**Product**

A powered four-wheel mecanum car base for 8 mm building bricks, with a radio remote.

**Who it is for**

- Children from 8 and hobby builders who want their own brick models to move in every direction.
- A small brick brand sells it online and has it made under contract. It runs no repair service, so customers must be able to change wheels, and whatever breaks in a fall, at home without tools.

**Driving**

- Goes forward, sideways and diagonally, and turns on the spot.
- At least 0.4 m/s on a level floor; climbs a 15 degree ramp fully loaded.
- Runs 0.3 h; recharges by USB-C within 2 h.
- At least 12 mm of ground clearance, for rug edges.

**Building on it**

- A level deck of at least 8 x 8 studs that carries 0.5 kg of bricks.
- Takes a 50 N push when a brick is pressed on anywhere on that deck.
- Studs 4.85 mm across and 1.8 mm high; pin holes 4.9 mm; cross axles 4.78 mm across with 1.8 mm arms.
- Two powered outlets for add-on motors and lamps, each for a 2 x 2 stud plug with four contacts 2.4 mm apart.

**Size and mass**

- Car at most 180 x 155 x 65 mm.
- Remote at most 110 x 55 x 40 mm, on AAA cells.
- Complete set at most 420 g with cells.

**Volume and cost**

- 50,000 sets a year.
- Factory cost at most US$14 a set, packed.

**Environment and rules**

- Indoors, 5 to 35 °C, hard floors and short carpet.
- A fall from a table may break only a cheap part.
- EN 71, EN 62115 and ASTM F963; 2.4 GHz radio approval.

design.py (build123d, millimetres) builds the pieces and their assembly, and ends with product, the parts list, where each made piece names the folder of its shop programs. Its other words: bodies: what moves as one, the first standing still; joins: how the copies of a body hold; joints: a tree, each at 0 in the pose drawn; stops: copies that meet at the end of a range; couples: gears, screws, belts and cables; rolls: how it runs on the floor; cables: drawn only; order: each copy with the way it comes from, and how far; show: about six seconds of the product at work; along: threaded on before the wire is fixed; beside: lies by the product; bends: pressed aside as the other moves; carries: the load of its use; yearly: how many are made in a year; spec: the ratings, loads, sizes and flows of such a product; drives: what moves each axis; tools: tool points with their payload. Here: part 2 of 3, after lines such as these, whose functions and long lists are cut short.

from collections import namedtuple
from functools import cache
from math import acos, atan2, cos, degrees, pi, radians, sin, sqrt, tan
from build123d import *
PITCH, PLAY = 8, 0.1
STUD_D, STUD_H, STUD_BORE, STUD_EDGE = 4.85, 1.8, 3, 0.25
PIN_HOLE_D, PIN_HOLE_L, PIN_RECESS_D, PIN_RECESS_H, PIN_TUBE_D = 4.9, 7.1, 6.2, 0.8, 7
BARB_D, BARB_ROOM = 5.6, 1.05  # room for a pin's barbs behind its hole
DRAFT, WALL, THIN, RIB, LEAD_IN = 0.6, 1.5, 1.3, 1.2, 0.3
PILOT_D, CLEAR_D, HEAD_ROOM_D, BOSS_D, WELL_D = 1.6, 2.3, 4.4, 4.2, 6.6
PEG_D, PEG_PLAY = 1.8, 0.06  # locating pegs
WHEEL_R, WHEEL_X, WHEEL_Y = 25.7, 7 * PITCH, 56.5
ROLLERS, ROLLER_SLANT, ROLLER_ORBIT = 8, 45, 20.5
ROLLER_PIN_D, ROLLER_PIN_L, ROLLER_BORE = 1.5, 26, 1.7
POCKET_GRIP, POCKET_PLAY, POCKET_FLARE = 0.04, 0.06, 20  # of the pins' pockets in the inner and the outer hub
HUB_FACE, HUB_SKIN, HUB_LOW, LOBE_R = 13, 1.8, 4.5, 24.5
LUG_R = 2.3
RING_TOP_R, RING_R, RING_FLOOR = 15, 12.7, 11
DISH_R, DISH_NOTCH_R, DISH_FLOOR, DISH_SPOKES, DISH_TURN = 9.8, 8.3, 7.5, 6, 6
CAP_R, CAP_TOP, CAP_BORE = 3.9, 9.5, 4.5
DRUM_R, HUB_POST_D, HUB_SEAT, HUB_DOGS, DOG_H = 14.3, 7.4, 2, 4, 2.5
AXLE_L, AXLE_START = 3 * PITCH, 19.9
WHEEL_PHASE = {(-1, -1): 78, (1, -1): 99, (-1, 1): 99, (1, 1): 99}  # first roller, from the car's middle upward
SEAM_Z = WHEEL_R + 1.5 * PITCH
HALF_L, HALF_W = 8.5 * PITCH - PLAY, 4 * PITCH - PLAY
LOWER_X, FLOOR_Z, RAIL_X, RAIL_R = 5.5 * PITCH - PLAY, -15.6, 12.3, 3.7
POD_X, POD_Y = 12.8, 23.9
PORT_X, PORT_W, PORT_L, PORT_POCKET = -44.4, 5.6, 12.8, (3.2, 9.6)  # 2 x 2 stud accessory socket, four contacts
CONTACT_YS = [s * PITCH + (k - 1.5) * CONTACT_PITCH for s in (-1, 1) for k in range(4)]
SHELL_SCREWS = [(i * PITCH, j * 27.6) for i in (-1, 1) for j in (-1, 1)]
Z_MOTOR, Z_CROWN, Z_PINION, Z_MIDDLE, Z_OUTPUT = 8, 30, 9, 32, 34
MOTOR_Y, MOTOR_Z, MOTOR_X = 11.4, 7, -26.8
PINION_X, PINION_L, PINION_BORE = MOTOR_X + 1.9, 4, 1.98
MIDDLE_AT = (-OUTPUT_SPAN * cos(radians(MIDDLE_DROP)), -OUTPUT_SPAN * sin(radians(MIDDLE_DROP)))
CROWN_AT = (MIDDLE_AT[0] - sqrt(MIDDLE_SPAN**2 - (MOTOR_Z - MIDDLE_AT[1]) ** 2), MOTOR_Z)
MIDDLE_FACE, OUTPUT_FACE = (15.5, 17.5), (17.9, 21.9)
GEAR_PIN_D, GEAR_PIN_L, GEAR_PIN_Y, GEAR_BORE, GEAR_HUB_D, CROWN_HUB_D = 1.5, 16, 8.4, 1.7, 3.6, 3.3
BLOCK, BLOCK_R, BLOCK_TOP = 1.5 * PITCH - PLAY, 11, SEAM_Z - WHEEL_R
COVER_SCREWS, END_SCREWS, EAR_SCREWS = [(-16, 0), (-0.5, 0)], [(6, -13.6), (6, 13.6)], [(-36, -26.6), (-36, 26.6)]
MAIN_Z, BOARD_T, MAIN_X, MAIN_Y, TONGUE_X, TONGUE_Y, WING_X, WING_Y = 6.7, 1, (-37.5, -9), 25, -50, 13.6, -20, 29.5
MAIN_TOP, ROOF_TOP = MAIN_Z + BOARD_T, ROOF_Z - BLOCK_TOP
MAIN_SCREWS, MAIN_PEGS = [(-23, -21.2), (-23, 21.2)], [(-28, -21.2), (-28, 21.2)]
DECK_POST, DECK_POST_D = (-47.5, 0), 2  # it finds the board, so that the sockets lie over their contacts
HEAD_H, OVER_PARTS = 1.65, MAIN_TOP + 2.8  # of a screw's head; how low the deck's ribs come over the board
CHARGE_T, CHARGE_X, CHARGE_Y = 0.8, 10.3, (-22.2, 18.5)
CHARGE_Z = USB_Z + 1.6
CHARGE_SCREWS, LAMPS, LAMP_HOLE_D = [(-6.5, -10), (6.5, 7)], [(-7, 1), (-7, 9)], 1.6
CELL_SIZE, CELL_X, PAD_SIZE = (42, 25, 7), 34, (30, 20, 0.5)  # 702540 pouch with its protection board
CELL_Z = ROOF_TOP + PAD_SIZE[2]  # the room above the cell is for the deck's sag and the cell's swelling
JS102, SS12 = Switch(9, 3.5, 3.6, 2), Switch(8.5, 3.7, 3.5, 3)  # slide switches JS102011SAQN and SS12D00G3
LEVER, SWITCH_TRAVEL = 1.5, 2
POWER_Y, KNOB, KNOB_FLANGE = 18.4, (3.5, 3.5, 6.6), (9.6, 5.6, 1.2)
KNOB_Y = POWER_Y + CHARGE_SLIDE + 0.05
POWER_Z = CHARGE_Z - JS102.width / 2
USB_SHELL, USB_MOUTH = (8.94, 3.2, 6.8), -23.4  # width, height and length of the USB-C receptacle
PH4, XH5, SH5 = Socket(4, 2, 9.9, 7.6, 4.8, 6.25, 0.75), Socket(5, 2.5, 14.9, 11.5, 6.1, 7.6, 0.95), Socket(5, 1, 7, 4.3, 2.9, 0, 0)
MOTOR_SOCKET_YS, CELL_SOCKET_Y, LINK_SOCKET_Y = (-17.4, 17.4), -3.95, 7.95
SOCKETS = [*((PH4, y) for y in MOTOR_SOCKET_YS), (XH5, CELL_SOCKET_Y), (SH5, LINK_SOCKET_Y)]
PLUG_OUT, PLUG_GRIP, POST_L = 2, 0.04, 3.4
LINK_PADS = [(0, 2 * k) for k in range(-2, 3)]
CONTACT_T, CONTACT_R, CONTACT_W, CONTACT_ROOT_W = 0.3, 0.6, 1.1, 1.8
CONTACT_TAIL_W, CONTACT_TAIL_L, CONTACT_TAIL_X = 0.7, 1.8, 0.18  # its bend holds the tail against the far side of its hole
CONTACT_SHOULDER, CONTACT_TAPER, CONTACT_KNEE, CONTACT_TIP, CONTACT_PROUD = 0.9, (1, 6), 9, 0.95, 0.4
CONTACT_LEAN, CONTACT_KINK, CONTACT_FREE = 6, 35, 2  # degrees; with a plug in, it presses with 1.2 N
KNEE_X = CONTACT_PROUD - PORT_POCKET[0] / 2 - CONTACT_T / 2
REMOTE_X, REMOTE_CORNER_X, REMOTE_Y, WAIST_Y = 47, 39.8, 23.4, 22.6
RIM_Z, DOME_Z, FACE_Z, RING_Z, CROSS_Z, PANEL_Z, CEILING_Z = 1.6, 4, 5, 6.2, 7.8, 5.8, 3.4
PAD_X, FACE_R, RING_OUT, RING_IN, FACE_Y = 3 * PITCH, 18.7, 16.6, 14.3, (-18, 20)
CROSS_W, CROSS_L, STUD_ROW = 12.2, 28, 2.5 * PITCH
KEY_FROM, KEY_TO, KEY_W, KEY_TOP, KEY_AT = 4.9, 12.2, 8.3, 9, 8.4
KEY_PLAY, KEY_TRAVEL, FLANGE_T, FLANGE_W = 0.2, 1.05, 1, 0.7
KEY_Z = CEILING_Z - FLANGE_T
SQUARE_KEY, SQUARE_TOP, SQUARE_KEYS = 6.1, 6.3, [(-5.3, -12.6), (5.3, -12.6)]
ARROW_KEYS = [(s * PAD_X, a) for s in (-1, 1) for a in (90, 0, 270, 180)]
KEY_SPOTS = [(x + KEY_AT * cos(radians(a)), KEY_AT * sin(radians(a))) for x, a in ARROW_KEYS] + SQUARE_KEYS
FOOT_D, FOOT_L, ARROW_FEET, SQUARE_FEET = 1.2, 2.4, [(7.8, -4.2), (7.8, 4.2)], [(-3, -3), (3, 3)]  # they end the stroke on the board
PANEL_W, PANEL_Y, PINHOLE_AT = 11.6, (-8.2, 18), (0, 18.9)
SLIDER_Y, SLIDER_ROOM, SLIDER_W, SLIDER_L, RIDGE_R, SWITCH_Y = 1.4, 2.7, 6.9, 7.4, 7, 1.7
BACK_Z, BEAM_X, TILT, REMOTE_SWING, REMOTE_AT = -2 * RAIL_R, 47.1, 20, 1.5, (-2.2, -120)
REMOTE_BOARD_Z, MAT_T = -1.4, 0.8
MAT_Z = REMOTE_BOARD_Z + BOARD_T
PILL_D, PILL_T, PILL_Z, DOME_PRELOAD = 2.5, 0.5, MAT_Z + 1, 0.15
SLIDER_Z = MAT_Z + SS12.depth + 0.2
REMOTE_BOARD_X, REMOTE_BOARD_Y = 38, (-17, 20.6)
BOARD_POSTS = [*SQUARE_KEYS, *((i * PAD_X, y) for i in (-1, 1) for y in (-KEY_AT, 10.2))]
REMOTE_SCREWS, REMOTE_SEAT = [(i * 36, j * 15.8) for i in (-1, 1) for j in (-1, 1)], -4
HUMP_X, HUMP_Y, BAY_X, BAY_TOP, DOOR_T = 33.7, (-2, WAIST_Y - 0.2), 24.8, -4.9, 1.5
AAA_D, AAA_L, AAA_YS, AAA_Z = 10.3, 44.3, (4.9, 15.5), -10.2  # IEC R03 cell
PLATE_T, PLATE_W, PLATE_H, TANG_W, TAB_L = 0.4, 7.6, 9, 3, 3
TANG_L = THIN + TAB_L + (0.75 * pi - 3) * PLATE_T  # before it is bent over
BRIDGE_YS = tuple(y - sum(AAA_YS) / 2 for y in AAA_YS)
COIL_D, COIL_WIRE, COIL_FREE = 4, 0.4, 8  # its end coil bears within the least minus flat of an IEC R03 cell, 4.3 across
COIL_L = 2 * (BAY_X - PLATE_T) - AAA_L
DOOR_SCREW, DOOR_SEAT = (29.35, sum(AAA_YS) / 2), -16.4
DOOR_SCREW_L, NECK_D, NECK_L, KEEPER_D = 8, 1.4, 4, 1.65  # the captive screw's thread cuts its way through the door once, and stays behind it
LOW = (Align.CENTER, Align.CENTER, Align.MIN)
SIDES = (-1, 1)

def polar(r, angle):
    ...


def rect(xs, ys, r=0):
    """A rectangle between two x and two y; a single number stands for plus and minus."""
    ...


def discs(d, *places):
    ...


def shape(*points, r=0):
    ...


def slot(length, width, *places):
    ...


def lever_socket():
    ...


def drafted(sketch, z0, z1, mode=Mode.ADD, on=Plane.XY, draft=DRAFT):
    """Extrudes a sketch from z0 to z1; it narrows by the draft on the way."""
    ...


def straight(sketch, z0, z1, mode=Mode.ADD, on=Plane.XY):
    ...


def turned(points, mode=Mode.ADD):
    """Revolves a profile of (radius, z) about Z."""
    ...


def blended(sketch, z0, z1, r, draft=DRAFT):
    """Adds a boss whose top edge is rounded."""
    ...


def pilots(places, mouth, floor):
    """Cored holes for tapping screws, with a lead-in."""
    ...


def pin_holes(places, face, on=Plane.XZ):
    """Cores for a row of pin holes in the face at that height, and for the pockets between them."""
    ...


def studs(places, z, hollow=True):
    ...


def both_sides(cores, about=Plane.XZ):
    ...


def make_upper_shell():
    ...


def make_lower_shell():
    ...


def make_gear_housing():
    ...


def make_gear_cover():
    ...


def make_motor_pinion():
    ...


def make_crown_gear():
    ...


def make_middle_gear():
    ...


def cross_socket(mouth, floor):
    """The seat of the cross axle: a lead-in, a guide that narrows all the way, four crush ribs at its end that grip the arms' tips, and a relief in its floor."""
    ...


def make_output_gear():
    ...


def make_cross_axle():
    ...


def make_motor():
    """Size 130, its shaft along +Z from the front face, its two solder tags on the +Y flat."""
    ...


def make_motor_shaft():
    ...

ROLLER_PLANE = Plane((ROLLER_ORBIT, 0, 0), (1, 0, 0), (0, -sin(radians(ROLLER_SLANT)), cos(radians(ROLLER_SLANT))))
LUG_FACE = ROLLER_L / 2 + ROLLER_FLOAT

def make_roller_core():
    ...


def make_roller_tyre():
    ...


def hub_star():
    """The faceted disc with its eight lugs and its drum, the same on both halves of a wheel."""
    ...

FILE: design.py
def pin_pockets(play):
    """Cuts the pockets in which the pins' ends lie; they go in along the axle, through a flared mouth."""
    r, end = (ROLLER_PIN_D + play) / 2, ROLLER_PIN_L / 2 + 0.05
    wide = r + LUG_R * tan(radians(POCKET_FLARE))
    way_in = shape((-r, 0), (-r, -r), (-wide, -r - LUG_R), (-wide, -8), (wide, -8), (wide, -r - LUG_R), (r, -r), (r, 0))
    with BuildPart(mode=Mode.PRIVATE) as pocket:
        straight(discs(2 * r) + way_in, LUG_FACE - 3, end + 6, on=ROLLER_PLANE)
        top, low = (ROLLER_PLANE.from_local_coords((0, v, end)) for v in (r + 0.5, -r))
        straight(shape((top.Y, top.Z), (low.Y, low.Z), (low.Y, 0), (0, 0), (0, top.Z)), 0, 2 * LOBE_R, Mode.INTERSECT, Plane.YZ)
    add([Rot(0, 0, 360 * k / ROLLERS) * pocket.part for k in range(ROLLERS)], mode=Mode.SUBTRACT)


def dish_outline(more):
    with BuildSketch() as s:
        with PolarLocations(0, DISH_SPOKES, DISH_TURN):
            add(rect((0, DISH_R + 1), 3 + more))
        Circle(DISH_R + more, mode=Mode.INTERSECT)
        Circle(DISH_NOTCH_R + more)
    return s.sketch


def dome(rise):
    """Revolves the dome round the hub's cap, higher by rise."""
    with BuildSketch(Plane.XZ) as s:
        with BuildLine():
            ThreePointArc((CAP_R - 0.5, CAP_TOP - 0.9 + rise), (6, CAP_TOP - 1.3 + rise), (DISH_NOTCH_R - 0.3, DISH_FLOOR + rise - 0.05))
            Polyline((DISH_NOTCH_R - 0.3, DISH_FLOOR + rise - 0.05), (DISH_NOTCH_R - 0.3, DISH_FLOOR - 0.5), (CAP_R - 0.5, DISH_FLOOR - 0.5), (CAP_R - 0.5, CAP_TOP - 0.9 + rise))
        make_face()
    revolve(s.sketch, Axis.Z)


@cache
def make_outer_hub_a():
    with BuildPart() as spokes:
        dome(0.35)
        with BuildSketch(), PolarLocations(0, DISH_SPOKES, DISH_TURN):
            Polygon((2, -0.7), (DISH_R, -1.5), (DISH_R, 1.5), (2, 0.7), align=None)
        extrude(amount=HUB_FACE, mode=Mode.INTERSECT)
    with BuildPart() as p:
        add(hub_star())
        pin_pockets(POCKET_PLAY)
        drafted(discs(2 * (DISH_R + WALL)), RING_FLOOR - 1, DISH_FLOOR - WALL)
        straight(dish_outline(0.5), RING_FLOOR, RING_FLOOR - 0.5, Mode.SUBTRACT)
        straight(dish_outline(0), RING_FLOOR, RING_FLOOR - 2.4, Mode.SUBTRACT)
        turned([(0, DISH_FLOOR), (DISH_NOTCH_R - 0.2, DISH_FLOOR), (DISH_NOTCH_R - 0.1, RING_FLOOR), (0, RING_FLOOR)], Mode.SUBTRACT)
        dome(0)
        add(spokes.part)
        straight(discs(2 * CAP_R), DISH_FLOOR - 0.5, CAP_TOP - 0.4)
        straight(discs(2 * CAP_R - 1.6), DISH_FLOOR, CAP_TOP)
        drafted(discs(HUB_POST_D), DISH_FLOOR - 1, HUB_SEAT)
        drafted(discs(CAP_BORE), CAP_TOP, HUB_SEAT + WALL, Mode.SUBTRACT)
        straight(discs(CLEAR_D), HUB_SEAT, HUB_SEAT + WALL, Mode.SUBTRACT)
        for k in range(HUB_DOGS):  # notches for the inner hub's ribs
            straight(Rot(0, 0, 360 * k / HUB_DOGS) * rect((DRUM_R - 3, DRUM_R + 1), RIB / 2 + 0.15), 0, DOG_H + 0.2, Mode.SUBTRACT)
    return p.part


@cache
def make_inner_hub_a():
    end = WHEEL_Y - HALF_W - 0.4
    with BuildPart() as p:
        add(hub_star())
        pin_pockets(-POCKET_GRIP)  # they hold the rollers up until the outer hub is on
        drafted(discs(HUB_POST_D + 0.2), RING_FLOOR - 0.5, end)
        drafted(discs(HUB_POST_D - 0.6), RING_FLOOR - 1, -HUB_SEAT)
        for k in range(HUB_DOGS):  # ribs that drive the outer hub
            turn = Rot(0, 0, 360 * k / HUB_DOGS)
            drafted(turn * rect((2, DRUM_R - 0.6), RIB / 2 + 0.2), RING_FLOOR - 1, 0)
            dog = turn * rect((DRUM_R - 4, DRUM_R - 0.8), RIB / 2 + 0.07)
            straight(dog, 0, 1 - DOG_H)
            drafted(dog, 1 - DOG_H, -DOG_H, draft=20)
        cross_socket(end, WHEEL_Y - AXLE_START - AXLE_L)
        pilots([(0, 0)], -HUB_SEAT, 8.5)
    return p.part


@cache
def make_outer_hub_b():
    with BuildPart() as p:
        add(make_outer_hub_a())
        mirror(about=Plane.XZ, mode=Mode.REPLACE)
    return p.part


@cache
def make_inner_hub_b():
    with BuildPart() as p:
        add(make_inner_hub_a())
        mirror(about=Plane.XZ, mode=Mode.REPLACE)
    return p.part


# Remote: Z is square to its face


def remote_outline(inset_x=0, inset_y=0):
    x, corner, y = REMOTE_X - inset_x, REMOTE_CORNER_X - inset_x * 0.9 + inset_y * 0.3, REMOTE_Y - inset_y
    with BuildSketch() as s:
        with BuildLine():
            Line((-corner, -y), (corner, -y))
            ThreePointArc((corner, -y), (x, 0), (corner, y))
            Line((corner, y), (-corner, y))
            ThreePointArc((-corner, y), (-x, 0), (-corner, -y))
        make_face()
    return s.sketch


def waist(front_y, back_y):
    """The notches in the middle of the long edges, as far in as these two y."""
    out = REMOTE_Y + 1
    half = lambda base, y: base + (y - WAIST_Y) * 0.55
    front, back = (half(11, front_y), half(12.6, out)), (half(13.4, back_y), half(14.6, out))
    return shape((-front[1], -out), (front[1], -out), (front[0], -front_y), (-front[0], -front_y)) + shape((-back[0], back_y), (back[0], back_y), (back[1], out), (-back[1], out))


def arrow_outline(more, start=KEY_FROM, r=0.9):
    """An arrow key seen from above, larger by more; it points along +X from the middle of its pad."""
    w = KEY_W / 2 + more
    with BuildSketch() as s:
        add(rect((start - more, KEY_TO - KEY_W / 2), w))
        add(discs(2 * w, (KEY_TO - KEY_W / 2, 0)) & rect((KEY_TO - KEY_W / 2, 2 * KEY_TO), 2 * w))
        fillet(s.vertices().group_by(Axis.X)[0], r)
    return s.sketch


def slider_outline(more, longer=0):
    half = SLIDER_L / 2 + longer / 2 + more
    w = SLIDER_W / 2 + more
    with BuildSketch() as s:
        with BuildLine():
            ThreePointArc((w, half - 1.3), (0, half), (-w, half - 1.3))
            Line((-w, half - 1.3), (-w, 1.3 - half))
            ThreePointArc((-w, 1.3 - half), (0, -half), (w, 1.3 - half))
            Line((w, 1.3 - half), (w, half - 1.3))
        make_face()
    return s.sketch


def key_wells():
    """The openings for keys, slider and lamp."""
    with BuildPart() as p:
        for x, angle in ARROW_KEYS:
            drafted(Pos(x, 0) * Rot(0, 0, angle) * arrow_outline(KEY_PLAY), CEILING_Z, CROSS_Z)
        for at in SQUARE_KEYS:
            straight(Pos(*at) * rect(SQUARE_KEY / 2 + KEY_PLAY, SQUARE_KEY / 2 + KEY_PLAY, 1.2), CEILING_Z, FACE_Z)
        straight(Pos(0, SLIDER_Y) * slider_outline(KEY_PLAY, SLIDER_ROOM), CEILING_Z, PANEL_Z)
        straight(discs(1.05, PINHOLE_AT), CEILING_Z, FACE_Z)
    return p.part


def front_form():
    """The outside of the remote's front: a domed rim, the flat face, two ringed pads with their studs, and the panel."""
    x, y = PITCH - PLAY, REMOTE_Y - 0.15
    with BuildPart() as dish:
        drafted(discs(2 * RING_IN), RING_Z, FACE_Z - 0.4, draft=38)
        fillet(dish.edges().group_by(Axis.Z)[0], 3)
    with BuildPart() as pad:
        blended(discs(2 * RING_OUT + 0.6), FACE_Z, RING_Z, 0.9, draft=18)
        for s in SIDES:
            blended(shape((-x, s * 11), (x, s * 11), (x, s * (y - 2)), (x - 2, s * y), (2 - x, s * y), (-x, s * (y - 2)), r=0.8), RIM_Z - 0.5, RING_Z, 0.5)
    with BuildPart() as cross:
        with BuildSketch() as arms:
            SlotOverall(CROSS_L, CROSS_W)
            SlotOverall(CROSS_L, CROSS_W, rotation=90)
        blended(arms.sketch, CEILING_Z + 0.5, CROSS_Z, 0.8)
    with BuildPart() as panel:
        blended(rect(PANEL_W / 2, PANEL_Y, 2.4), FACE_Z, PANEL_Z, 0.6, draft=20)
        drafted(rect(PANEL_W / 2 - 1.2, (8.2, PANEL_Y[1] - 1.2), 1), PANEL_Z, PANEL_Z - 0.5, Mode.SUBTRACT, draft=20)
    with BuildPart() as p:
        straight(remote_outline(), 0, RIM_Z)
        loft([Pos(0, 0, z) * remote_outline(i, j) for z, i, j in ((RIM_Z, 0, 0), (3, 1.6, 1.4), (DOME_Z, 5.4, 5.2))])
        straight(waist(-FACE_Y[0], FACE_Y[1]), RIM_Z + 0.5, FACE_Z, Mode.SUBTRACT)
        straight(waist(WAIST_Y, WAIST_Y), 0, FACE_Z, Mode.SUBTRACT)
        blended(discs(2 * FACE_R + 0.6, (-PAD_X, 0), (PAD_X, 0)) + rect(PAD_X, (FACE_Y[0] - 0.3, FACE_Y[1] + 0.3)), RIM_Z, FACE_Z, 0.6, draft=6)
        with Locations((-PAD_X, 0), (PAD_X, 0)):
            add(pad.part)
            add(dish.part, mode=Mode.SUBTRACT)
            add(cross.part)
        add(panel.part)
        studs([(i * PAD_X + j * PITCH / 2, k * STUD_ROW) for i in SIDES for j in SIDES for k in SIDES], RING_Z, hollow=False)
        drafted(discs(2.6, *[(s * (PAD_X + PITCH / 2), s * STUD_ROW) for s in SIDES]), RING_Z + STUD_H, RING_Z + STUD_H - 0.6, Mode.SUBTRACT, draft=30)
    return p.part


@cache
def make_remote_front():
    pads = [(s * PAD_X, 0) for s in SIDES]
    with BuildPart() as p:
        add(front_form())
        straight(remote_outline(WALL, REMOTE_Y - WAIST_Y + THIN), 0, 1, Mode.SUBTRACT)
        straight(discs(2 * (FACE_R - THIN), *pads) + rect(PAD_X, (FACE_Y[0] + 1.1, FACE_Y[1] - 1.1)), 0, CEILING_Z, Mode.SUBTRACT)
        straight(discs(1.05, PINHOLE_AT), 0, CEILING_Z, Mode.SUBTRACT)
        for x, _ in pads:  # cored under the studs and the middle of the cross
            drafted(Pos(x, 0) * rect(3.35, 3.35), CEILING_Z, CROSS_Z - WALL, Mode.SUBTRACT)
            for s in SIDES:
                drafted(rect((x - 6, x + 6), (s * 15.5, s * (WAIST_Y - WALL))), 1, RING_Z - WALL, Mode.SUBTRACT)
        straight(rect(SLIDER_W / 2 + 1.2, (SLIDER_Y - 8.8, SLIDER_Y + 8.8)), CEILING_Z, SLIDER_Z + FLANGE_T + 0.1, Mode.SUBTRACT)
        drafted(discs(BOSS_D, *pads), CROSS_Z - WALL, MAT_Z)
        drafted(discs(BOSS_D + 0.2, *REMOTE_SCREWS), RIM_Z, REMOTE_SEAT)
        pilots(pads, MAT_Z, CROSS_Z - 2)
        pilots(REMOTE_SCREWS, REMOTE_SEAT, RIM_Z)
        add(key_wells(), mode=Mode.SUBTRACT)
    return p.part


def floor_at(y):
    """The height of the sloping underside on which the remote lies."""
    return BACK_Z - (y + REMOTE_Y) * tan(radians(TILT))


def under_slope(lift, xs, mode=Mode.SUBTRACT):
    """All that lies below the sloping underside, raised by lift."""
    y0, y1 = HUMP_Y[0] - 2, HUMP_Y[1] + 2
    straight(shape((y0, floor_at(y0) + lift), (y1, floor_at(y1) + lift), (y1, -40), (y0, -40)), *xs, mode, Plane.YZ)


def back_form():
    with BuildPart() as hump:
        drafted(rect(HUMP_X, HUMP_Y, WALL), BACK_Z, floor_at(HUMP_Y[1]) - 1)
        under_slope(0, (-HUMP_X - 1, HUMP_X + 1))
        under_slope(DOOR_T, (-BAY_X - THIN, HUMP_X + 1))
    with BuildPart() as p:
        drafted(remote_outline(), 0, BACK_Z)
        drafted(waist(WAIST_Y - 0.08, WAIST_Y - 0.08), BACK_Z, 0, Mode.SUBTRACT)
        for s in SIDES:  # a beam of five pin holes at each end
            drafted(slot(4 * PITCH + 2 * RAIL_R, 2 * RAIL_R - 0.2, (0, -RAIL_R)), s * (BEAM_X - PIN_HOLE_L), s * BEAM_X, on=Plane.YZ)
        add(hump.part)
    return p.part


def back_side_cores():
    with BuildPart() as p:
        pin_holes([(k * PITCH, -RAIL_R) for k in range(-2, 3)], BEAM_X, Plane.YZ)
    return p.part


def bay():
    """All that is cored from below: the cells' bay, the door's screw pocket and tongue notch, and the screw wells."""
    low, (x, y) = floor_at(HUMP_Y[1]), DOOR_SCREW
    ys = (HUMP_Y[0] + THIN + 0.05, HUMP_Y[1] - THIN)
    with BuildPart() as p:
        drafted(rect(BAY_X + 0.2, ys), low, BAY_TOP)
        for s in SIDES:  # ribs beside the contact plates; they stand out less than a cell's pip
            for y0, y1 in ((ys[0] - 1, AAA_YS[0] - PLATE_W / 2), (AAA_YS[1] + PLATE_W / 2, ys[1] + 1)):
                straight(rect((s * (BAY_X - 0.8), s * (BAY_X + 1)), (y0, y1)), BAY_TOP, BAY_TOP - 3, Mode.SUBTRACT)
        drafted(rect((BAY_X + THIN, HUMP_X - 1.1), (ys[0], ys[1])), low, BACK_Z)
        drafted(rect((x - 2.1, HUMP_X), (y - 2.1, y + 2.1), 1), BACK_Z, DOOR_SEAT + THIN, Mode.SUBTRACT)
        straight(discs(CLEAR_D, DOOR_SCREW), DOOR_SEAT + THIN, DOOR_SEAT + NECK_L - 0.3)
        drafted(discs(PILOT_D + 0.06, DOOR_SCREW), DOOR_SEAT + NECK_L - 0.3, BACK_Z)
        drafted(discs(HEAD_ROOM_D - 0.1, *REMOTE_SCREWS), BACK_Z, REMOTE_SEAT - THIN)
        straight(discs(CLEAR_D, *REMOTE_SCREWS), REMOTE_SEAT - THIN, REMOTE_SEAT)
        for s in SIDES:
            for y in AAA_YS:
                straight(rect((s * (BAY_X - 1), s * BAY_X), (y - TANG_W / 2 - 0.15, y + TANG_W / 2 + 0.15)), BAY_TOP, BAY_TOP + THIN)
        with BuildPart():
            straight(rect((-BAY_X - THIN - 0.2, -BAY_X), (DOOR_SCREW[1] - 4.2, DOOR_SCREW[1] + 4.2)), low, BACK_Z)
            under_slope(2 * DOOR_T + 0.3, (-HUMP_X, 0), Mode.INTERSECT)
    return p.part


@cache
def make_remote_back():
    floor = BACK_Z + THIN
    with BuildPart() as room:
        drafted(remote_outline(WALL, REMOTE_Y - WAIST_Y + THIN) & rect(BEAM_X - PIN_HOLE_L, REMOTE_Y), 0, floor)
        drafted(rect(BAY_X + THIN + 0.1, (HUMP_Y[0], REMOTE_Y)), floor, BAY_TOP + THIN, Mode.SUBTRACT)
        with BuildPart():  # the hump's closed end, which takes the door's tongue
            drafted(rect((THIN - HUMP_X, -BAY_X - THIN + 0.1), (HUMP_Y[0] + THIN, HUMP_Y[1] - THIN - 0.2)), floor, floor_at(HUMP_Y[1]))
            under_slope(DOOR_T - 0.1, (-HUMP_X, 0))
    with BuildPart() as p:
        add(back_form())
        add(room.part, mode=Mode.SUBTRACT)
        drafted(discs(WELL_D, *REMOTE_SCREWS), floor, REMOTE_SEAT)
        for s in SIDES:  # room for the pins' barbs
            barbs = (s * (BEAM_X - PIN_HOLE_L), s * (BEAM_X - PIN_HOLE_L - BARB_ROOM - 0.05))
            drafted(rect(barbs, 2 * PITCH + BARB_D / 2 + 0.1), 0, -RAIL_R - BARB_D / 2 + 0.05, Mode.SUBTRACT)
        drafted(discs(2.4, *BOARD_POSTS), floor, REMOTE_BOARD_Z)  # they carry the board under a thumb
        for i in SIDES:  # ribs that find the front
            for j in SIDES:
                xs, inner = (i * PAD_X - 0.6, i * PAD_X + 0.6), WAIST_Y - THIN
                drafted(rect(xs, (j * (inner - 1.6), j * (inner + 0.5))), floor if j < 0 else BAY_TOP + THIN, 0)
                straight(rect((xs[0] + 0.1, xs[1] - 0.1), (j * (inner - 1.5), j * (inner - 0.3))), 0, 1.5)
        add(bay(), mode=Mode.SUBTRACT)
        add(both_sides(back_side_cores(), Plane.YZ), mode=Mode.SUBTRACT)
    return p.part


def door_outline():
    with BuildPart() as p:
        drafted(rect((-BAY_X - THIN + 0.4, HUMP_X - 0.2), (HUMP_Y[0] + 0.2, HUMP_Y[1] - 0.2), 1), floor_at(HUMP_Y[1]) - 1, BAY_TOP)
    return p.part


@cache
def make_battery_door():
    (x, y), low, all_x = DOOR_SCREW, floor_at(HUMP_Y[1]) - 1, (-HUMP_X, HUMP_X)
    with BuildPart() as tongue:
        straight(rect((-BAY_X - THIN - 1.8, -BAY_X + 0.8), (y - 4, y + 4)), low, BACK_Z)
        under_slope(2 * DOOR_T, all_x, Mode.INTERSECT)
        under_slope(DOOR_T, (-HUMP_X, -BAY_X - THIN + 0.7))
    with BuildPart() as p:
        add(door_outline())
        under_slope(DOOR_T, all_x, Mode.INTERSECT)
        add(tongue.part)
        drafted(discs(6.3, DOOR_SCREW), low, DOOR_SEAT + THIN)
        for at in (-12, 12):  # ribs under the cells
            drafted(rect((at - 0.7, at + 0.7), (AAA_YS[0] + 1, AAA_YS[1] + 3)), low, AAA_Z - AAA_D / 2 - 0.1)
        under_slope(0, all_x)
        drafted(discs(HEAD_ROOM_D, DOOR_SCREW), low, DOOR_SEAT, Mode.SUBTRACT)
        straight(discs(KEEPER_D, DOOR_SCREW), DOOR_SEAT, DOOR_SEAT + THIN, Mode.SUBTRACT)
    return p.part


@cache
def make_arrow_key():
    with BuildPart() as p:
        blended(arrow_outline(0), KEY_Z, KEY_TOP, 0.8)
        straight(arrow_outline(FLANGE_W, KEY_FROM + 2.1, 0.4), KEY_Z, CEILING_Z)
        drafted(shape((KEY_FROM + 1.4, -2.9), (KEY_TO - 0.7, 0), (KEY_FROM + 1.4, 2.9), r=0.45), KEY_TOP, KEY_TOP - 0.3, Mode.SUBTRACT, draft=30)
        drafted(arrow_outline(-1.05, r=0.4), KEY_Z, KEY_TOP - WALL, Mode.SUBTRACT)
        drafted(discs(2.5, (KEY_AT, 0)), KEY_TOP - WALL, KEY_Z)
        straight(slot(FOOT_L, FOOT_D, *ARROW_FEET), KEY_Z, MAT_Z + KEY_TRAVEL)
    return p.part


@cache
def make_square_key():
    half = SQUARE_KEY / 2
    with BuildPart() as p:
        straight(rect(half, half, 1.1), CEILING_Z, SQUARE_TOP)
        fillet(p.edges().group_by(Axis.Z)[-1], 0.5)
        straight(rect(half + FLANGE_W, half + FLANGE_W, 1), KEY_Z, CEILING_Z)
        straight(rect(half - 1, half - 1, 0.4) - discs(1.9), KEY_Z, SQUARE_TOP - THIN, Mode.SUBTRACT)
        straight(discs(FOOT_D, *SQUARE_FEET), KEY_Z, MAT_Z + KEY_TRAVEL)
    return p.part


@cache
def make_slider_cap():
    top, half = PANEL_Z + 1.2, SLIDER_W / 2 - 0.3
    with BuildPart() as ridge:  # for the thumb, arched across the cap
        straight(shape((-1.6, top - 0.5), (1.6, top - 0.5), (0.6, top + 1), (-0.6, top + 1)), -half, half, on=Plane.YZ)
        straight(discs(2 * RIDGE_R, (0, top + 0.9 - RIDGE_R)), -2, 2, Mode.INTERSECT, Plane.XZ)
    with BuildPart() as p:
        straight(slider_outline(0), SLIDER_Z + FLANGE_T, top)
        fillet(p.edges().group_by(Axis.Z)[-1], 0.4)
        add(ridge.part)
        for s in SIDES:
            straight(shape((-1.2, s * 1.8), (1.2, s * 1.8), (0, s * 3)), top, top - 0.25, Mode.SUBTRACT)
        straight(rect(SLIDER_W / 2 + 1, SLIDER_L / 2 + SLIDER_ROOM + 0.7), SLIDER_Z, SLIDER_Z + FLANGE_T)
        straight(lever_socket(), SLIDER_Z, SLIDER_Z + SS12.lever, Mode.SUBTRACT)
    return p.part


def mat_outline():
    with BuildSketch() as s:
        add(discs(2 * 13.4, (-PAD_X, 0), (PAD_X, 0)))
        add(rect(PAD_X - 4, (-17.4, -7.8), 2))
    return s.sketch


@cache
def make_key_mat():
    """A silicone sheet with a collapsing dome under each key, drawn free: the keys press the domes down by the preload.
    A dome's web is 0.4 thick; it gives way at 1.4 N, half-way to the board."""
    top, pill = KEY_Z + DOME_PRELOAD, PILL_Z + PILL_T
    feet = [Pos(x, 0) * Rot(0, 0, angle) * slot(FOOT_L + 0.5, FOOT_D + 0.5, *ARROW_FEET) for x, angle in ARROW_KEYS]
    feet += [Pos(*at) * discs(FOOT_D + 0.5, *SQUARE_FEET) for at in SQUARE_KEYS]
    with BuildPart() as button:
        turned([(0, pill), (1.3, pill), (1.35, top - 1.3), (1.55, top - 1.3), (2.45, MAT_Z + 0.6), (2.45, MAT_Z),
                (3.3, MAT_Z), (3.3, MAT_Z + MAT_T), (2.8, MAT_Z + MAT_T), (1.8, top - 1), (1.75, top), (0, top)])
    with BuildPart() as p:
        straight(mat_outline(), MAT_Z, MAT_Z + MAT_T)
        straight(discs(6, *KEY_SPOTS) + discs(BOSS_D + 0.1, (-PAD_X, 0), (PAD_X, 0)) + feet, MAT_Z, MAT_Z + MAT_T, Mode.SUBTRACT)
        with Locations(*KEY_SPOTS):
            add(button.part)
    return p.part


@cache
def make_key_pill():
    with BuildPart() as p:
        extrude(discs(PILL_D), PILL_T)
    return p.part


def plate_outline(ys):
    """The blank of a contact plate behind the cells at these y, with a tang for each; x across the remote, y upward from the bay's ceiling."""
    with BuildSketch() as s:
        add(rect((ys[0] - PLATE_W / 2 + 0.1, ys[-1] + PLATE_W / 2 - 0.1), (-PLATE_H, 0), 0.8))
        for y in ys:
            add(rect((y - TANG_W / 2, y + TANG_W / 2), (-1, TANG_L), 0.5))
    return s.sketch


def contact_plate(ys):
    """Its tangs pass through the bay's ceiling and are bent over it."""
    root, knee = THIN - PLATE_T, 2 * PLATE_T
    with BuildPart() as p:
        extrude(plate_outline(ys) & rect(PLATE_H * len(ys), (-PLATE_H, root)), PLATE_T)
        for y in ys:
            bend = Pos(root, knee) * ((discs(2 * knee) - discs(knee)) & rect((0, knee), (-knee, 0)))
            straight(bend + rect((THIN, THIN + PLATE_T), (knee, TAB_L)), y - TANG_W / 2, y + TANG_W / 2, on=Plane.YZ)
        fillet(p.edges().filter_by(Axis.Y).group_by(Axis.Z)[-1], 0.5)
    return p.part


@cache
def make_cell_terminal():
    return contact_plate((0,))


@cache
def make_cell_bridge():
    return contact_plate(BRIDGE_YS)


@cache
def make_cell_spring():
    with BuildPart() as p:
        extrude(discs(COIL_D) - discs(COIL_D - 2 * COIL_WIRE), COIL_L)
    return p.part


# Boards and small electrics


def ways(kind):
    """Where a socket's contacts lie across it."""
    return [(k - (kind.ways - 1) / 2) * kind.pitch for k in range(kind.ways)]


def plug_section(kind, grip=0):
    """A plug seen along its wires, with the key on its top."""
    wall = kind.height / 8 - grip / 2
    return rect(kind.width / 2 - wall, (wall, kind.height - wall)) + rect(kind.pitch / 2, (wall, kind.height))


@cache
def make_socket(kind):
    """It stands on z = 0, its mouth at x = 0 looking along +X."""
    with BuildPart() as p:
        straight(rect((-kind.length, 0), kind.width / 2), 0, kind.height)
        straight(plug_section(kind), 0, -0.6 * kind.length, Mode.SUBTRACT, Plane.YZ)
        if kind.legs:
            straight(discs(kind.hole - 0.15, *[(-kind.legs, v) for v in ways(kind)]), 0, -POST_L)
    return p.part


@cache
def make_plug(kind):
    with BuildPart() as p:
        straight(plug_section(kind, PLUG_GRIP), 0, -0.6 * kind.length, on=Plane.YZ)
        straight(rect(kind.width / 2, (0.3, kind.height - 0.3)), 0, PLUG_OUT, on=Plane.YZ)
    return p.part


@cache
def make_usb_socket():
    """It stands on z = 0, its mouth at y = 0 looking along -Y."""
    width, height, length = USB_SHELL
    middle = (0, height / 2)
    with BuildPart() as p:
        straight(slot(width, height, middle), 0, -length, on=Plane.XZ)
        straight(slot(8.34, 2.56, middle), 0, -6.2, Mode.SUBTRACT, Plane.XZ)
        straight(Pos(*middle) * rect(3.35, 0.35), -1.3, -6.2, on=Plane.XZ)
    return p.part


def main_board_outline():
    with BuildSketch() as s:
        add(rect(MAIN_X, MAIN_Y))
        add(rect((TONGUE_X, MAIN_X[0] + 1), TONGUE_Y))
        add(rect((MAIN_X[0], WING_X), WING_Y))
        fillet(s.vertices(), 1)
    return s.sketch


def charge_board_outline():
    return rect(CHARGE_X, CHARGE_Y, 1)


def remote_board_outline():
    x, (y0, y1) = REMOTE_BOARD_X, REMOTE_BOARD_Y
    half = [(x - 7, y0), (x, -9), (x, 9), (x - 7, -y0), (16, -y0), (12, y1)]
    return shape(*half, *[(-u, v) for u, v in reversed(half)])


@cache
def make_main_board():
    with BuildPart() as p:
        extrude(main_board_outline() - discs(2.2, *MAIN_SCREWS) - discs(1, *[(PORT_X, y) for y in CONTACT_YS]), BOARD_T)
        straight(discs(PEG_D + PLAY, *MAIN_PEGS) + discs(DECK_POST_D + PLAY, DECK_POST), 0, BOARD_T, Mode.SUBTRACT)
        for kind, y in SOCKETS:
            if kind.legs:
                straight(discs(kind.hole, *[(MAIN_X[1] - kind.legs, y + v) for v in ways(kind)]), 0, BOARD_T, Mode.SUBTRACT)
    return p.part

@cache
def make_charge_board():
    """It hangs in the pod with its parts downward."""
    with BuildPart() as p:
        extrude(charge_board_outline() - discs(2.2, *[(-x, y) for x, y in CHARGE_SCREWS]) - discs(0.6, *LINK_PADS), CHARGE_T)
    return p.part


@cache
def make_remote_board():
    with BuildPart() as p:
        extrude(remote_board_outline() - discs(2.2, (-PAD_X, 0), (PAD_X, 0)), BOARD_T, dir=(0, 0, 1))
    return p.part


def contact_line():
    """A contact's middle line, seen from the side: the tail, a foot that keeps it upright on the board, the arm and its tip."""
    heel = KNEE_X - (CONTACT_KNEE - CONTACT_T / 2) * tan(radians(CONTACT_LEAN))
    x, z = polar(CONTACT_TIP, 90 - CONTACT_LEAN + CONTACT_KINK)
    return [(CONTACT_TAIL_X, -CONTACT_TAIL_L), (CONTACT_TAIL_X, CONTACT_T / 2), (heel, CONTACT_T / 2), (KNEE_X, CONTACT_KNEE), (KNEE_X + x, CONTACT_KNEE + z)]


@cache
def make_socket_contact():
    root, blade, (low, high) = CONTACT_ROOT_W / 2, CONTACT_W / 2, CONTACT_TAPER
    with BuildPart() as p:
        with BuildSketch(Plane.XZ):
            with BuildLine():
                FilletPolyline(*contact_line(), radius=CONTACT_R + CONTACT_T / 2)
            trace(line_width=CONTACT_T)
        extrude(amount=root, both=True)
        for s in SIDES:
            straight(shape((s * root, low), (s * blade, high), (s * blade, 12), (s * 2, 12), (s * 2, low)), -4, 0, Mode.SUBTRACT, Plane.YZ)
            straight(rect((-CONTACT_SHOULDER, 1), (s * CONTACT_TAIL_W / 2, s * 2)), -CONTACT_TAIL_L, 1, Mode.SUBTRACT)
    return p.part


def knob_flange():
    """The heights between which the knob's flange lies, just behind the pod's wall."""
    front = POD_Y - WALL - 0.15 - KNOB_Y
    return front - KNOB_FLANGE[2], front


@cache
def make_power_knob():
    """Its flange keeps it behind the wall; the switch's lever comes down into its fork."""
    (back, front), w = knob_flange(), LEVER / 2 + 0.05
    with BuildPart() as p:
        drafted(rect(KNOB[0] / 2, KNOB[1] / 2, 0.3), front, KNOB[2])
        chamfer(p.edges().group_by(Axis.Z)[-1], 0.2)
        straight(rect(KNOB_FLANGE[0] / 2, KNOB_FLANGE[1] / 2, 0.5), back, front)
        straight(rect(w + RIB, (0.15 - KNOB[1] / 2, KNOB[1] / 2)), back, 0)
        straight(shape((-w, w), (-w, -w), (-w - 0.5, -KNOB[1] / 2), (w + 0.5, -KNOB[1] / 2), (w, -w), (w, w)), 0, back, Mode.SUBTRACT)
    return p.part


def make_slide_switch(kind):
    """Its lever stands along +Z from the top face at z = 0, and slides along X."""
    with BuildPart() as p:
        straight(rect(kind.length / 2, kind.width / 2), 0, -kind.depth)
        straight(rect((LEVER + SWITCH_TRAVEL) / 2, LEVER / 2 + 0.05), 0, -0.6, Mode.SUBTRACT)
        straight(rect((LEVER + SWITCH_TRAVEL) / 2 + 1, LEVER / 2 + 0.5), -0.6, -1.7, Mode.SUBTRACT)
    return p.part


@cache
def make_switch_lever(kind):
    with BuildPart() as p:
        straight(rect(LEVER / 2, LEVER / 2), -0.65, kind.lever)
        straight(rect(LEVER / 2 + 0.9, LEVER / 2 + 0.45), -0.65, -1.65)
    return p.part


@cache
def make_lithium_cell():
    with BuildPart() as p:
        Box(*CELL_SIZE, align=LOW)
        fillet(p.edges().filter_by(Axis.X), 1.5)
    return p.part


def pad_outline():
    return rect(PAD_SIZE[0] / 2, PAD_SIZE[1] / 2, 2)


@cache
def make_cell_pad():
    """Self-adhesive foam under the cell; nothing presses on the cell from above."""
    with BuildPart() as p:
        extrude(pad_outline(), PAD_SIZE[2])
    return p.part


@cache
def make_aaa_cell():
    with BuildPart() as p:
        straight(discs(AAA_D), 0, AAA_L - 1.2)
        chamfer(p.edges().filter_by(Plane.XY), 0.4)
        straight(discs(3.7), AAA_L - 1.2, AAA_L)
    return p.part


@cache
def make_pin(d, length):
    with BuildPart() as p:
        Cylinder(d / 2, length, align=LOW)
        chamfer(p.edges().filter_by(Plane.XY), d / 10)
    return p.part


@cache
def make_screw(length):
    """Pan-head tapping screw, 2 mm, with a cross recess."""
    with BuildPart() as p:
        turned([(0, -length), (0.2, -length), (1, 1.6 - length), (1, 0), (1.9, 0), (1.9, 0.95), (1.3, HEAD_H), (0, HEAD_H)])
        straight(rect(1, 0.25) + rect(0.25, 1), 0.8, HEAD_H, Mode.SUBTRACT)
    return p.part


@cache
def make_door_screw():
    """The same screw as it is sold for battery doors, with a plain neck under its head."""
    with BuildPart() as p:
        add(make_screw(DOOR_SCREW_L))
        straight(discs(3) - discs(NECK_D), 0, -NECK_L, Mode.SUBTRACT)
    return p.part


# Places

CORNERS = {"front left": (1, 1), "front right": (1, -1), "rear right": (-1, -1), "rear left": (-1, 1)}
HAND_A = [c for c in CORNERS.values() if c[0] != c[1]]
HAND_B = [c for c in CORNERS.values() if c[0] == c[1]]
SEAM = Location((0, 0, SEAM_Z))
UNITS = [Location((s * WHEEL_X, 0, WHEEL_R), (0, 0, 90 - 90 * s)) for s in (1, -1)]
REMOTE = Location((*REMOTE_AT, REMOTE_Y * sin(radians(TILT)) - BACK_Z * cos(radians(TILT)))) * Rot(0, 0, REMOTE_SWING) * Rot(TILT, 0, 0)
FLIP = Rot(180, 0, 0)


def across(corner, at, angle, y=0):
    """On an axis of a drive unit: z away from the car, x at that angle upward from the car's end."""
    sx, sy = corner
    x, z = polar(1, angle)
    return Plane((sx * (WHEEL_X + at[0]), sy * y, WHEEL_R + at[1]), (sx * x, 0, z), (0, sy, 0)).location


def meshed(angle, teeth, at, other_teeth, other_at):
    """The angle of a gear that meshes with one at the given angle."""
    line = degrees(atan2(other_at[1] - at[1], other_at[0] - at[0]))
    return line + 180 + 180 / other_teeth - (angle - line) * teeth / other_teeth


def gear_angles(corner):
    output = 180 - WHEEL_PHASE[corner]
    middle = meshed(output, Z_OUTPUT, (0, 0), Z_PINION, MIDDLE_AT)
    crown = meshed(middle, Z_MIDDLE, MIDDLE_AT, Z_PINION, CROWN_AT)
    return output, middle, crown, (crown - 180) * Z_CROWN / Z_MOTOR + 180 / Z_MOTOR


def output_place(corner, y=0):
    return across(corner, (0, 0), gear_angles(corner)[0], y)


def wheel_place(corner):
    return output_place(corner, WHEEL_Y)


def roller_places(corner):
    slant = Rot(-ROLLER_SLANT * corner[0] * corner[1], 0, 0)
    return [wheel_place(corner) * Rot(0, 0, 360 * k / ROLLERS) * Pos(ROLLER_ORBIT, 0, 0) * slant for k in range(ROLLERS)]


def motor_place(corner):
    sx, sy = corner
    return Plane((sx * (WHEEL_X + MOTOR_X), sy * MOTOR_Y, WHEEL_R + MOTOR_Z), (0, sx, 0), (sx, 0, 0)).location


def pinion_place(corner):
    sx, sy = corner
    y, z = polar(1, -gear_angles(corner)[3])
    return Plane((sx * (WHEEL_X + PINION_X), sy * MOTOR_Y, WHEEL_R + MOTOR_Z), (0, sy * y, z), (sx, 0, 0)).location


def socket_place(y):
    return SEAM * Pos(MAIN_X[1], y, MAIN_TOP)


def plate_place(side, y):
    """Against the bay's end wall on that side, z toward the cells."""
    return REMOTE * Plane((side * BAY_X, y, BAY_TOP), (0, -side, 0), (-side, 0, 0)).location


ALL = list(CORNERS.values())
ROLLER_PLACES = [place for c in ALL for place in roller_places(c)]
CHARGER = SEAM * Location((0, 0, CHARGE_Z + CHARGE_T), (0, 180, 0))
POWER_SWITCH = SEAM * Plane((0, POWER_Y, POWER_Z), (1, 0, 0), (0, 1, 0)).location
POWER_LEVER = POWER_SWITCH * Pos(SWITCH_TRAVEL / 2, 0, 0)
REMOTE_SWITCH = REMOTE * Location((0, SWITCH_Y, MAT_Z + SS12.depth), (0, 0, 90))
AAA_PLACES = [REMOTE * Location((-s * (AAA_L - BAY_X + PLATE_T), y, AAA_Z), (0, 90 * s, 0)) for s, y in zip(SIDES, AAA_YS)]
AAA_DROP = Pos(0, AAA_Z - BAY_TOP, PLATE_T)

if __name__ == "__main__":
    assembly = Compound(children=[
        SEAM * make_lower_shell(),  # Lower shell-1
        SEAM * make_upper_shell(),  # Upper shell-1
        *[u * make_gear_housing() for u in UNITS],  # Gear housing
        *[u * make_gear_cover() for u in UNITS],  # Gear cover
        *[motor_place(c) * make_motor() for c in ALL],  # Motor
        *[pinion_place(c) * Pos(0, 0, MOTOR_X - PINION_X) * make_motor_shaft() for c in ALL],  # Motor shaft
        *[pinion_place(c) * make_motor_pinion() for c in ALL],  # Motor pinion
        *[across(c, CROWN_AT, gear_angles(c)[2]) * make_crown_gear() for c in ALL],  # Crown gear
        *[across(c, MIDDLE_AT, gear_angles(c)[1]) * make_middle_gear() for c in ALL],  # Middle gear
        *[output_place(c) * make_output_gear() for c in ALL],  # Output gear
        *[across(c, at, 0, GEAR_PIN_Y) * make_pin(GEAR_PIN_D, GEAR_PIN_L) for at in (CROWN_AT, MIDDLE_AT) for c in ALL],  # Gear pin
        *[output_place(c, AXLE_START) * make_cross_axle() for c in ALL],  # Cross axle
        *[wheel_place(c) * FLIP * make_inner_hub_a() for c in HAND_A],  # Inner hub A
        *[wheel_place(c) * FLIP * make_inner_hub_b() for c in HAND_B],  # Inner hub B
        *[wheel_place(c) * make_outer_hub_a() for c in HAND_A],  # Outer hub A
        *[wheel_place(c) * make_outer_hub_b() for c in HAND_B],  # Outer hub B
        *[wheel_place(c) * Pos(0, 0, HUB_SEAT + WALL) * make_screw(8) for c in ALL],  # Wheel screw
        *[place * make_roller_core() for place in ROLLER_PLACES],  # Roller core
        *[place * make_roller_tyre() for place in ROLLER_PLACES],  # Roller tyre
        *[place * Pos(0, 0, -ROLLER_PIN_L / 2) * make_pin(ROLLER_PIN_D, ROLLER_PIN_L) for place in ROLLER_PLACES],  # Roller pin
        *[u * Pos(*at, MOTOR_Z + THIN) * make_screw(8) for u in UNITS for at in COVER_SCREWS],  # Cover screw
        *[u * Pos(*at, MOTOR_Z) * make_screw(8) for u in UNITS for at in EAR_SCREWS],  # Ear screw
        *[u * Pos(*at, BLOCK_TOP - 2 * THIN) * FLIP * make_screw(8) for u in UNITS for at in END_SCREWS],  # End screw
        *[SEAM * Pos(*at, -WALL) * FLIP * make_screw(8) for at in SHELL_SCREWS],  # Shell screw
        SEAM * Pos(0, 0, MAIN_Z) * make_main_board(),  # Main board-1
        *[SEAM * Pos(*at, MAIN_TOP) * make_screw(5) for at in MAIN_SCREWS],  # Main board screw
        *[SEAM * Pos(PORT_X, y, MAIN_TOP) * make_socket_contact() for y in CONTACT_YS],  # Socket contact
        *[socket_place(y) * make_socket(PH4) for y in MOTOR_SOCKET_YS],  # Motor socket
        *[socket_place(y) * make_plug(PH4) for y in MOTOR_SOCKET_YS],  # Motor plug
        socket_place(CELL_SOCKET_Y) * make_socket(XH5),  # Cell socket-1
        socket_place(CELL_SOCKET_Y) * make_plug(XH5),  # Cell plug-1
        socket_place(LINK_SOCKET_Y) * make_socket(SH5),  # Link socket-1
        socket_place(LINK_SOCKET_Y) * make_plug(SH5),  # Link plug-1
        CHARGER * make_charge_board(),  # Charge board-1
        CHARGER * Pos(0, USB_MOUTH, CHARGE_T) * make_usb_socket(),  # USB socket-1
        *[SEAM * Pos(*at, CHARGE_Z + CHARGE_T) * make_screw(5) for at in CHARGE_SCREWS],  # Charge board screw
        POWER_SWITCH * make_slide_switch(JS102),  # Power switch-1
        POWER_LEVER * make_switch_lever(JS102),  # Power lever-1
        POWER_LEVER * Pos(0, 0, KNOB_Y - POWER_Y) * make_power_knob(),  # Power knob-1
        SEAM * Pos(CELL_X, 0, ROOF_TOP) * make_cell_pad(),  # Cell pad-1
        SEAM * Pos(CELL_X, 0, CELL_Z) * make_lithium_cell(),  # Lithium cell-1
        REMOTE * make_remote_back(),  # Remote back-1
        REMOTE * make_remote_front(),  # Remote front-1
        *[REMOTE * Location((x, 0, 0), (0, 0, angle)) * make_arrow_key() for x, angle in ARROW_KEYS],  # Arrow key
        *[REMOTE * Pos(*at) * make_square_key() for at in SQUARE_KEYS],  # Square key
        REMOTE * Pos(0, SWITCH_Y + SWITCH_TRAVEL / 2) * make_slider_cap(),  # Slider cap-1
        REMOTE * make_key_mat(),  # Key mat-1
        *[REMOTE * Pos(*at, PILL_Z) * make_key_pill() for at in KEY_SPOTS],  # Key pill
        REMOTE * Pos(0, 0, REMOTE_BOARD_Z) * make_remote_board(),  # Remote board-1
        REMOTE_SWITCH * make_slide_switch(SS12),  # Remote switch-1
        REMOTE_SWITCH * Pos(SWITCH_TRAVEL / 2, 0, 0) * make_switch_lever(SS12),  # Remote lever-1
        *[REMOTE * Pos(s * PAD_X, 0, REMOTE_BOARD_Z) * FLIP * make_screw(6) for s in SIDES],  # Remote board screw
        *[REMOTE * Pos(*at, REMOTE_SEAT - THIN) * FLIP * make_screw(6) for at in REMOTE_SCREWS],  # Remote screw
        *[plate_place(-1, y) * make_cell_terminal() for y in AAA_YS],  # Cell terminal
        plate_place(1, sum(AAA_YS) / 2) * make_cell_bridge(),  # Cell bridge-1
        *[plate_place(-s, y) * AAA_DROP * make_cell_spring() for s, y in zip(SIDES, AAA_YS)],  # Cell spring
        *[place * make_aaa_cell() for place in AAA_PLACES],  # AAA cell
        REMOTE * make_battery_door(),  # Battery door-1
        REMOTE * Pos(*DOOR_SCREW, DOOR_SEAT) * FLIP * make_door_screw(),  # Door screw-1
    ])


def copies(name, first, last=None):
    return [f"{name}-{n}" for n in range(first, (last or first) + 1)]


def point(place, *at):
    return list((place * Pos(*at or (0, 0, 0))).position)


def way(place, *direction):
    return list(Vector(point(place, *direction or (0, 0, 1))) - place.position)


def made(name, material, finish, **more):
    return {name: {"folder": name.lower().replace(" ", "_"), "material": material, "finish": finish, **more}}


GREY, DARK, BLACK, WHITE, ORANGE = "#a4a9ab plastic", "#4f5759 plastic", "#1d2021 plastic", "#e6e8e4 plastic", "#f07a14 plastic"
MOTOR = "brushed DC motor FA-130, 3.7 V, 9000 rpm, 1.5 A stall, knurled shaft, with 100 nF across its tags"
SIDE_SWITCH, TOP_SWITCH = "slide switch JS102011SAQN, SPDT, right-angle, 2 mm travel, 0.3 A", "slide switch SS12D00G3, SPDT, upright, 2 mm travel, 0.3 A"
SCREWS = {"Wheel screw": 8, "Cover screw": 8, "Ear screw": 8, "End screw": 8, "Shell screw": 8,
          "Main board screw": 5, "Charge board screw": 5, "Remote board screw": 6, "Remote screw": 6}
UP, DOWN, AHEAD = [0, 0, 1], [0, 0, -1], [1, 0, 0]
FACE, BACK = way(REMOTE), way(REMOTE, 0, 0, -1)

pieces = {
    **made("Lower shell", "ABS", GREY), **made("Upper shell", "ABS", GREY),
    **made("Gear housing", "ABS", DARK), **made("Gear cover", "ABS", DARK),
    **made("Motor pinion", "acetal (POM)", "white plastic"), **made("Crown gear", "PA6", "#ece6d2 plastic"),
    **made("Middle gear", "acetal (POM)", "white plastic"), **made("Output gear", "PA6", "#ece6d2 plastic"),
    **made("Cross axle", "steel S235", "zinc steel"),
    **made("Inner hub A", "ABS", BLACK), **made("Inner hub B", "ABS", BLACK), **made("Outer hub A", "ABS", BLACK), **made("Outer hub B", "ABS", BLACK),
    **made("Roller core", "PP", BLACK), **made("Roller tyre", "TPE", "#26292b plastic"),
    **made("Main board", "FR4", "green"), **made("Charge board", "FR4", "green"), **made("Remote board", "FR4", "green"),
    **made("Socket contact", "phosphor bronze", "nickel", flexible=True), **made("Power knob", "ABS", BLACK), **made("Cell pad", "foam", "black foam"),
    **made("Remote back", "ABS", WHITE), **made("Remote front", "ABS", WHITE), **made("Battery door", "ABS", WHITE),
    **made("Arrow key", "ABS", ORANGE), **made("Square key", "ABS", ORANGE), **made("Slider cap", "ABS", ORANGE),
    **made("Key mat", "silicone", "#d8dad6 plastic"),
    **made("Cell terminal", "steel DC01", "nickel", set=True), **made("Cell bridge", "steel DC01", "nickel", set=True), **made("Cell spring", "spring steel", "nickel"),
    "Key pill": {"bought": f"conductive carbon pill {PILL_D} x {PILL_T}", "material": "silicone", "finish": "black rubber", "grams": 0.003},
    "Motor": {"bought": MOTOR, "material": "steel", "finish": "zinc steel", "grams": 16},
    "Motor shaft": {"bought": MOTOR, "material": "steel", "finish": "steel", "grams": 0.85},
    "Gear pin": {"bought": f"ISO2338 {GEAR_PIN_D}x{GEAR_PIN_L}"},
    "Roller pin": {"bought": f"hardened steel shaft {ROLLER_PIN_D} x {ROLLER_PIN_L}", "material": "steel", "finish": "steel", "grams": 0.36},
    "Lithium cell": {"bought": "lithium polymer cell 702540, 3.7 V 600 mAh, 15 C, 42 long with its 6 A protection board and 10k NTC thermistor B3435", "finish": "aluminium", "grams": 14},
    "AAA cell": {"bought": "CELL AAA"},
    "Power switch": {"bought": SIDE_SWITCH, "finish": "steel", "grams": 0.4},
    "Power lever": {"bought": SIDE_SWITCH, "finish": "black plastic", "grams": 0.05},
    "Remote switch": {"bought": TOP_SWITCH, "finish": "steel", "grams": 0.4},
    "Remote lever": {"bought": TOP_SWITCH, "finish": "black plastic", "grams": 0.05},
    "Motor socket": {"bought": "socket JST S4B-PH-K, 4 ways, 2 A", "finish": WHITE, "grams": 0.4},
    "Motor plug": {"bought": "plug JST PHR-4, 4 ways, 2 A", "finish": WHITE, "grams": 0.3},
    "Cell socket": {"bought": "socket JST S5B-XH-A-1, 5 ways of 3 A, 6 A on paired pins", "finish": WHITE, "grams": 0.8},
    "Cell plug": {"bought": "plug JST XHP-5, 5 ways of 3 A, 6 A on paired pins", "finish": WHITE, "grams": 0.6},
    "Link socket": {"bought": "socket JST SM05B-SRSS-TB, 5 ways, 1 A", "finish": WHITE, "grams": 0.1},
    "Link plug": {"bought": "plug JST SHR-05V-S, 5 ways, 1 A", "finish": WHITE, "grams": 0.08},
    "USB socket": {"bought": "USB-C socket, 6 pins, for charging, 5 V 3 A", "finish": "steel", "grams": 0.5},
    "Door screw": {"bought": f"captive pan-head tapping screw 2 x {DOOR_SCREW_L}, neck {NECK_D} x {NECK_L}", "material": "steel", "finish": "zinc steel", "grams": 0.25,
                   "threads": [{"male": True, "d": 2, "pitch": -0.9, "from": [0, 0, -NECK_L], "to": [0, 0, -DOOR_SCREW_L]}]},
    **{name: {"bought": f"TAPPING 2x{length}"} for name, length in SCREWS.items()},
}

bodies, joints, joins, couples, drives, wheels, stops = {"chassis": ["Lower shell-1"]}, [], [], [], [], [], []
unit_steps, motor_groups, wheel_groups, wheel_steps = {1: [], -1: []}, [], [], []
for n, (name, corner) in enumerate(CORNERS.items(), 1):
    sx, sy = corner
    hand = f"A-{HAND_A.index(corner) + 1}" if corner in HAND_A else f"B-{HAND_B.index(corner) + 1}"
    inner, outer, out = f"Inner hub {hand}", f"Outer hub {hand}", [0, sy, 0]
    wheel, middle, crown, motor = (f"{name} {part}" for part in ("wheel", "middle gear", "crown gear", "motor"))
    numbers = range((n - 1) * ROLLERS + 1, n * ROLLERS + 1)
    bodies[wheel] = [f"Output gear-{n}", f"Cross axle-{n}", inner, outer, f"Wheel screw-{n}", *(f"Roller pin-{k}" for k in numbers)]
    bodies[middle], bodies[crown], bodies[motor] = [f"Middle gear-{n}"], [f"Crown gear-{n}"], [f"Motor shaft-{n}", f"Motor pinion-{n}"]
    for body, at in ((wheel, wheel_place(corner)), (middle, across(corner, MIDDLE_AT, 0, MIDDLE_FACE[1])), (crown, across(corner, CROWN_AT, 0, MIDDLE_FACE[0]))):
        joints.append({"name": body, "type": "hinge", "on": "chassis", "moves": body, "at": point(at), "axis": [0, 1, 0]})
    joints.append({"name": motor, "type": "hinge", "on": "chassis", "moves": motor, "at": point(motor_place(corner)), "axis": [1, 0, 0]})
    for k, place in zip(numbers, roller_places(corner)):
        bodies[f"roller {k}"] = [f"Roller core-{k}", f"Roller tyre-{k}"]
        joints.append({"name": f"roller {k}", "type": "hinge", "on": wheel, "moves": f"roller {k}", "at": point(place), "axis": way(place)})
        joins.append([f"Roller tyre-{k}", f"Roller core-{k}", "overmould"])
        wheel_groups.append({"group": f"roller {k}", "steps": [
            {"put": [f"Roller core-{k}"]}, *({"put": [f"Roller {part}-{k}"], "from": way(place), "travel": 30} for part in ("tyre", "pin"))]})
    joins += [[f"Motor pinion-{n}", f"Motor shaft-{n}", "press"], [f"Cross axle-{n}", f"Output gear-{n}", "press"], [f"Cross axle-{n}", inner, "press"]]
    couples += [
        {"follows": middle, "drive": wheel, "ratio": -Z_OUTPUT / Z_PINION, "between": [f"Middle gear-{n}", f"Output gear-{n}"]},
        {"follows": crown, "drive": middle, "ratio": -Z_MIDDLE / Z_PINION, "between": [f"Crown gear-{n}", f"Middle gear-{n}"]},
        {"follows": motor, "drive": crown, "ratio": sx * sy * Z_CROWN / Z_MOTOR, "between": [f"Motor pinion-{n}", f"Crown gear-{n}"]},
    ]
    # 2.2 mN m at the bridge's limit of 0.74 A, through 50.4 : 1 at 73 %; 170 rpm running free behind the bridge
    drives.append({"joint": wheel, "by": [f"Motor-{n}", f"Motor shaft-{n}"], "rated": 0.03, "peak": 0.08, "speed": 1020, "brake": False})
    wheels.append([wheel, *(f"Roller tyre-{k}" for k in numbers)])
    motor_groups += [
        {"group": motor, "steps": [{"put": [f"Motor-{n}", f"Motor shaft-{n}"]}, {"put": [f"Motor pinion-{n}"], "from": [sx, 0, 0], "travel": 12}]},
        {"group": middle, "steps": [{"put": [f"Middle gear-{n}"]}, {"put": [f"Gear pin-{n + 4}"], "from": out, "travel": 20}]},
        {"group": crown, "steps": [{"put": [f"Crown gear-{n}"]}, {"put": [f"Gear pin-{n}"], "from": out, "travel": 20}]},
    ]
    # Each gear is free to turn, and rolls into mesh as it drops into its seat; the motor comes aslant, toward its crown gear. Their grease is not listed
    unit_steps[sx] += [*({"put": [part], "from": UP, "travel": 30} for part in (f"@{middle}", f"Output gear-{n}", f"@{crown}")),
                       {"put": [f"@{motor}"], "path": [[0, -0.9 * sy, 3.3], [0, 0, 27]]}]
    wheel_groups.append({"group": wheel, "steps": [
        {"put": [inner]},
        *({"put": [f"@roller {k}"], "path": [way(place, 0, 0, 3.5), way(place, 20, 0, 0)]} for k, place in zip(numbers, roller_places(corner))),
        {"put": [outer], "from": out, "travel": 25},
        {"put": [f"Wheel screw-{n}"], "from": out, "travel": 25}]})
    wheel_steps += [{"put": [f"Cross axle-{n}"], "from": out, "travel": 20}, {"put": [f"@{wheel}"], "from": out, "travel": 20}]

KEYS = copies("Arrow key", 1, len(ARROW_KEYS)) + copies("Square key", 1, len(SQUARE_KEYS))
for key, at in zip(KEYS, KEY_SPOTS):
    name = key.lower().replace("-", " ")
    bodies[name] = [key]
    joints.append({"name": name, "type": "slide", "on": "chassis", "moves": name, "at": point(REMOTE, *at, FACE_Z), "axis": BACK, "range": [0, KEY_TRAVEL]})
    stops += [{"joint": name, "at": 0, "between": [key, "Remote front-1"]}, {"joint": name, "at": KEY_TRAVEL, "between": [key, "Remote board-1"]}]
for name, switch, lever, cap, place in (
        ("power", "Power switch-1", "Power lever-1", "Power knob-1", POWER_SWITCH),
        ("remote power", "Remote switch-1", "Remote lever-1", "Slider cap-1", REMOTE_SWITCH)):
    bodies[name] = [lever, cap]
    joints.append({"name": name, "type": "slide", "on": "chassis", "moves": name, "at": point(place), "axis": way(place, 1, 0, 0),
                   "range": [-SWITCH_TRAVEL, 0], "holds_by": [lever, switch]})
    stops += [{"joint": name, "at": end, "between": [lever, switch]} for end in (-SWITCH_TRAVEL, 0)]

CONTACTS, PILLS = copies("Socket contact", 1, len(CONTACT_YS)), copies("Key pill", 1, len(KEY_SPOTS))
SOCKET_COPIES, PLUGS = ([*copies(f"Motor {part}", 1, 2), f"Cell {part}-1", f"Link {part}-1"] for part in ("socket", "plug"))
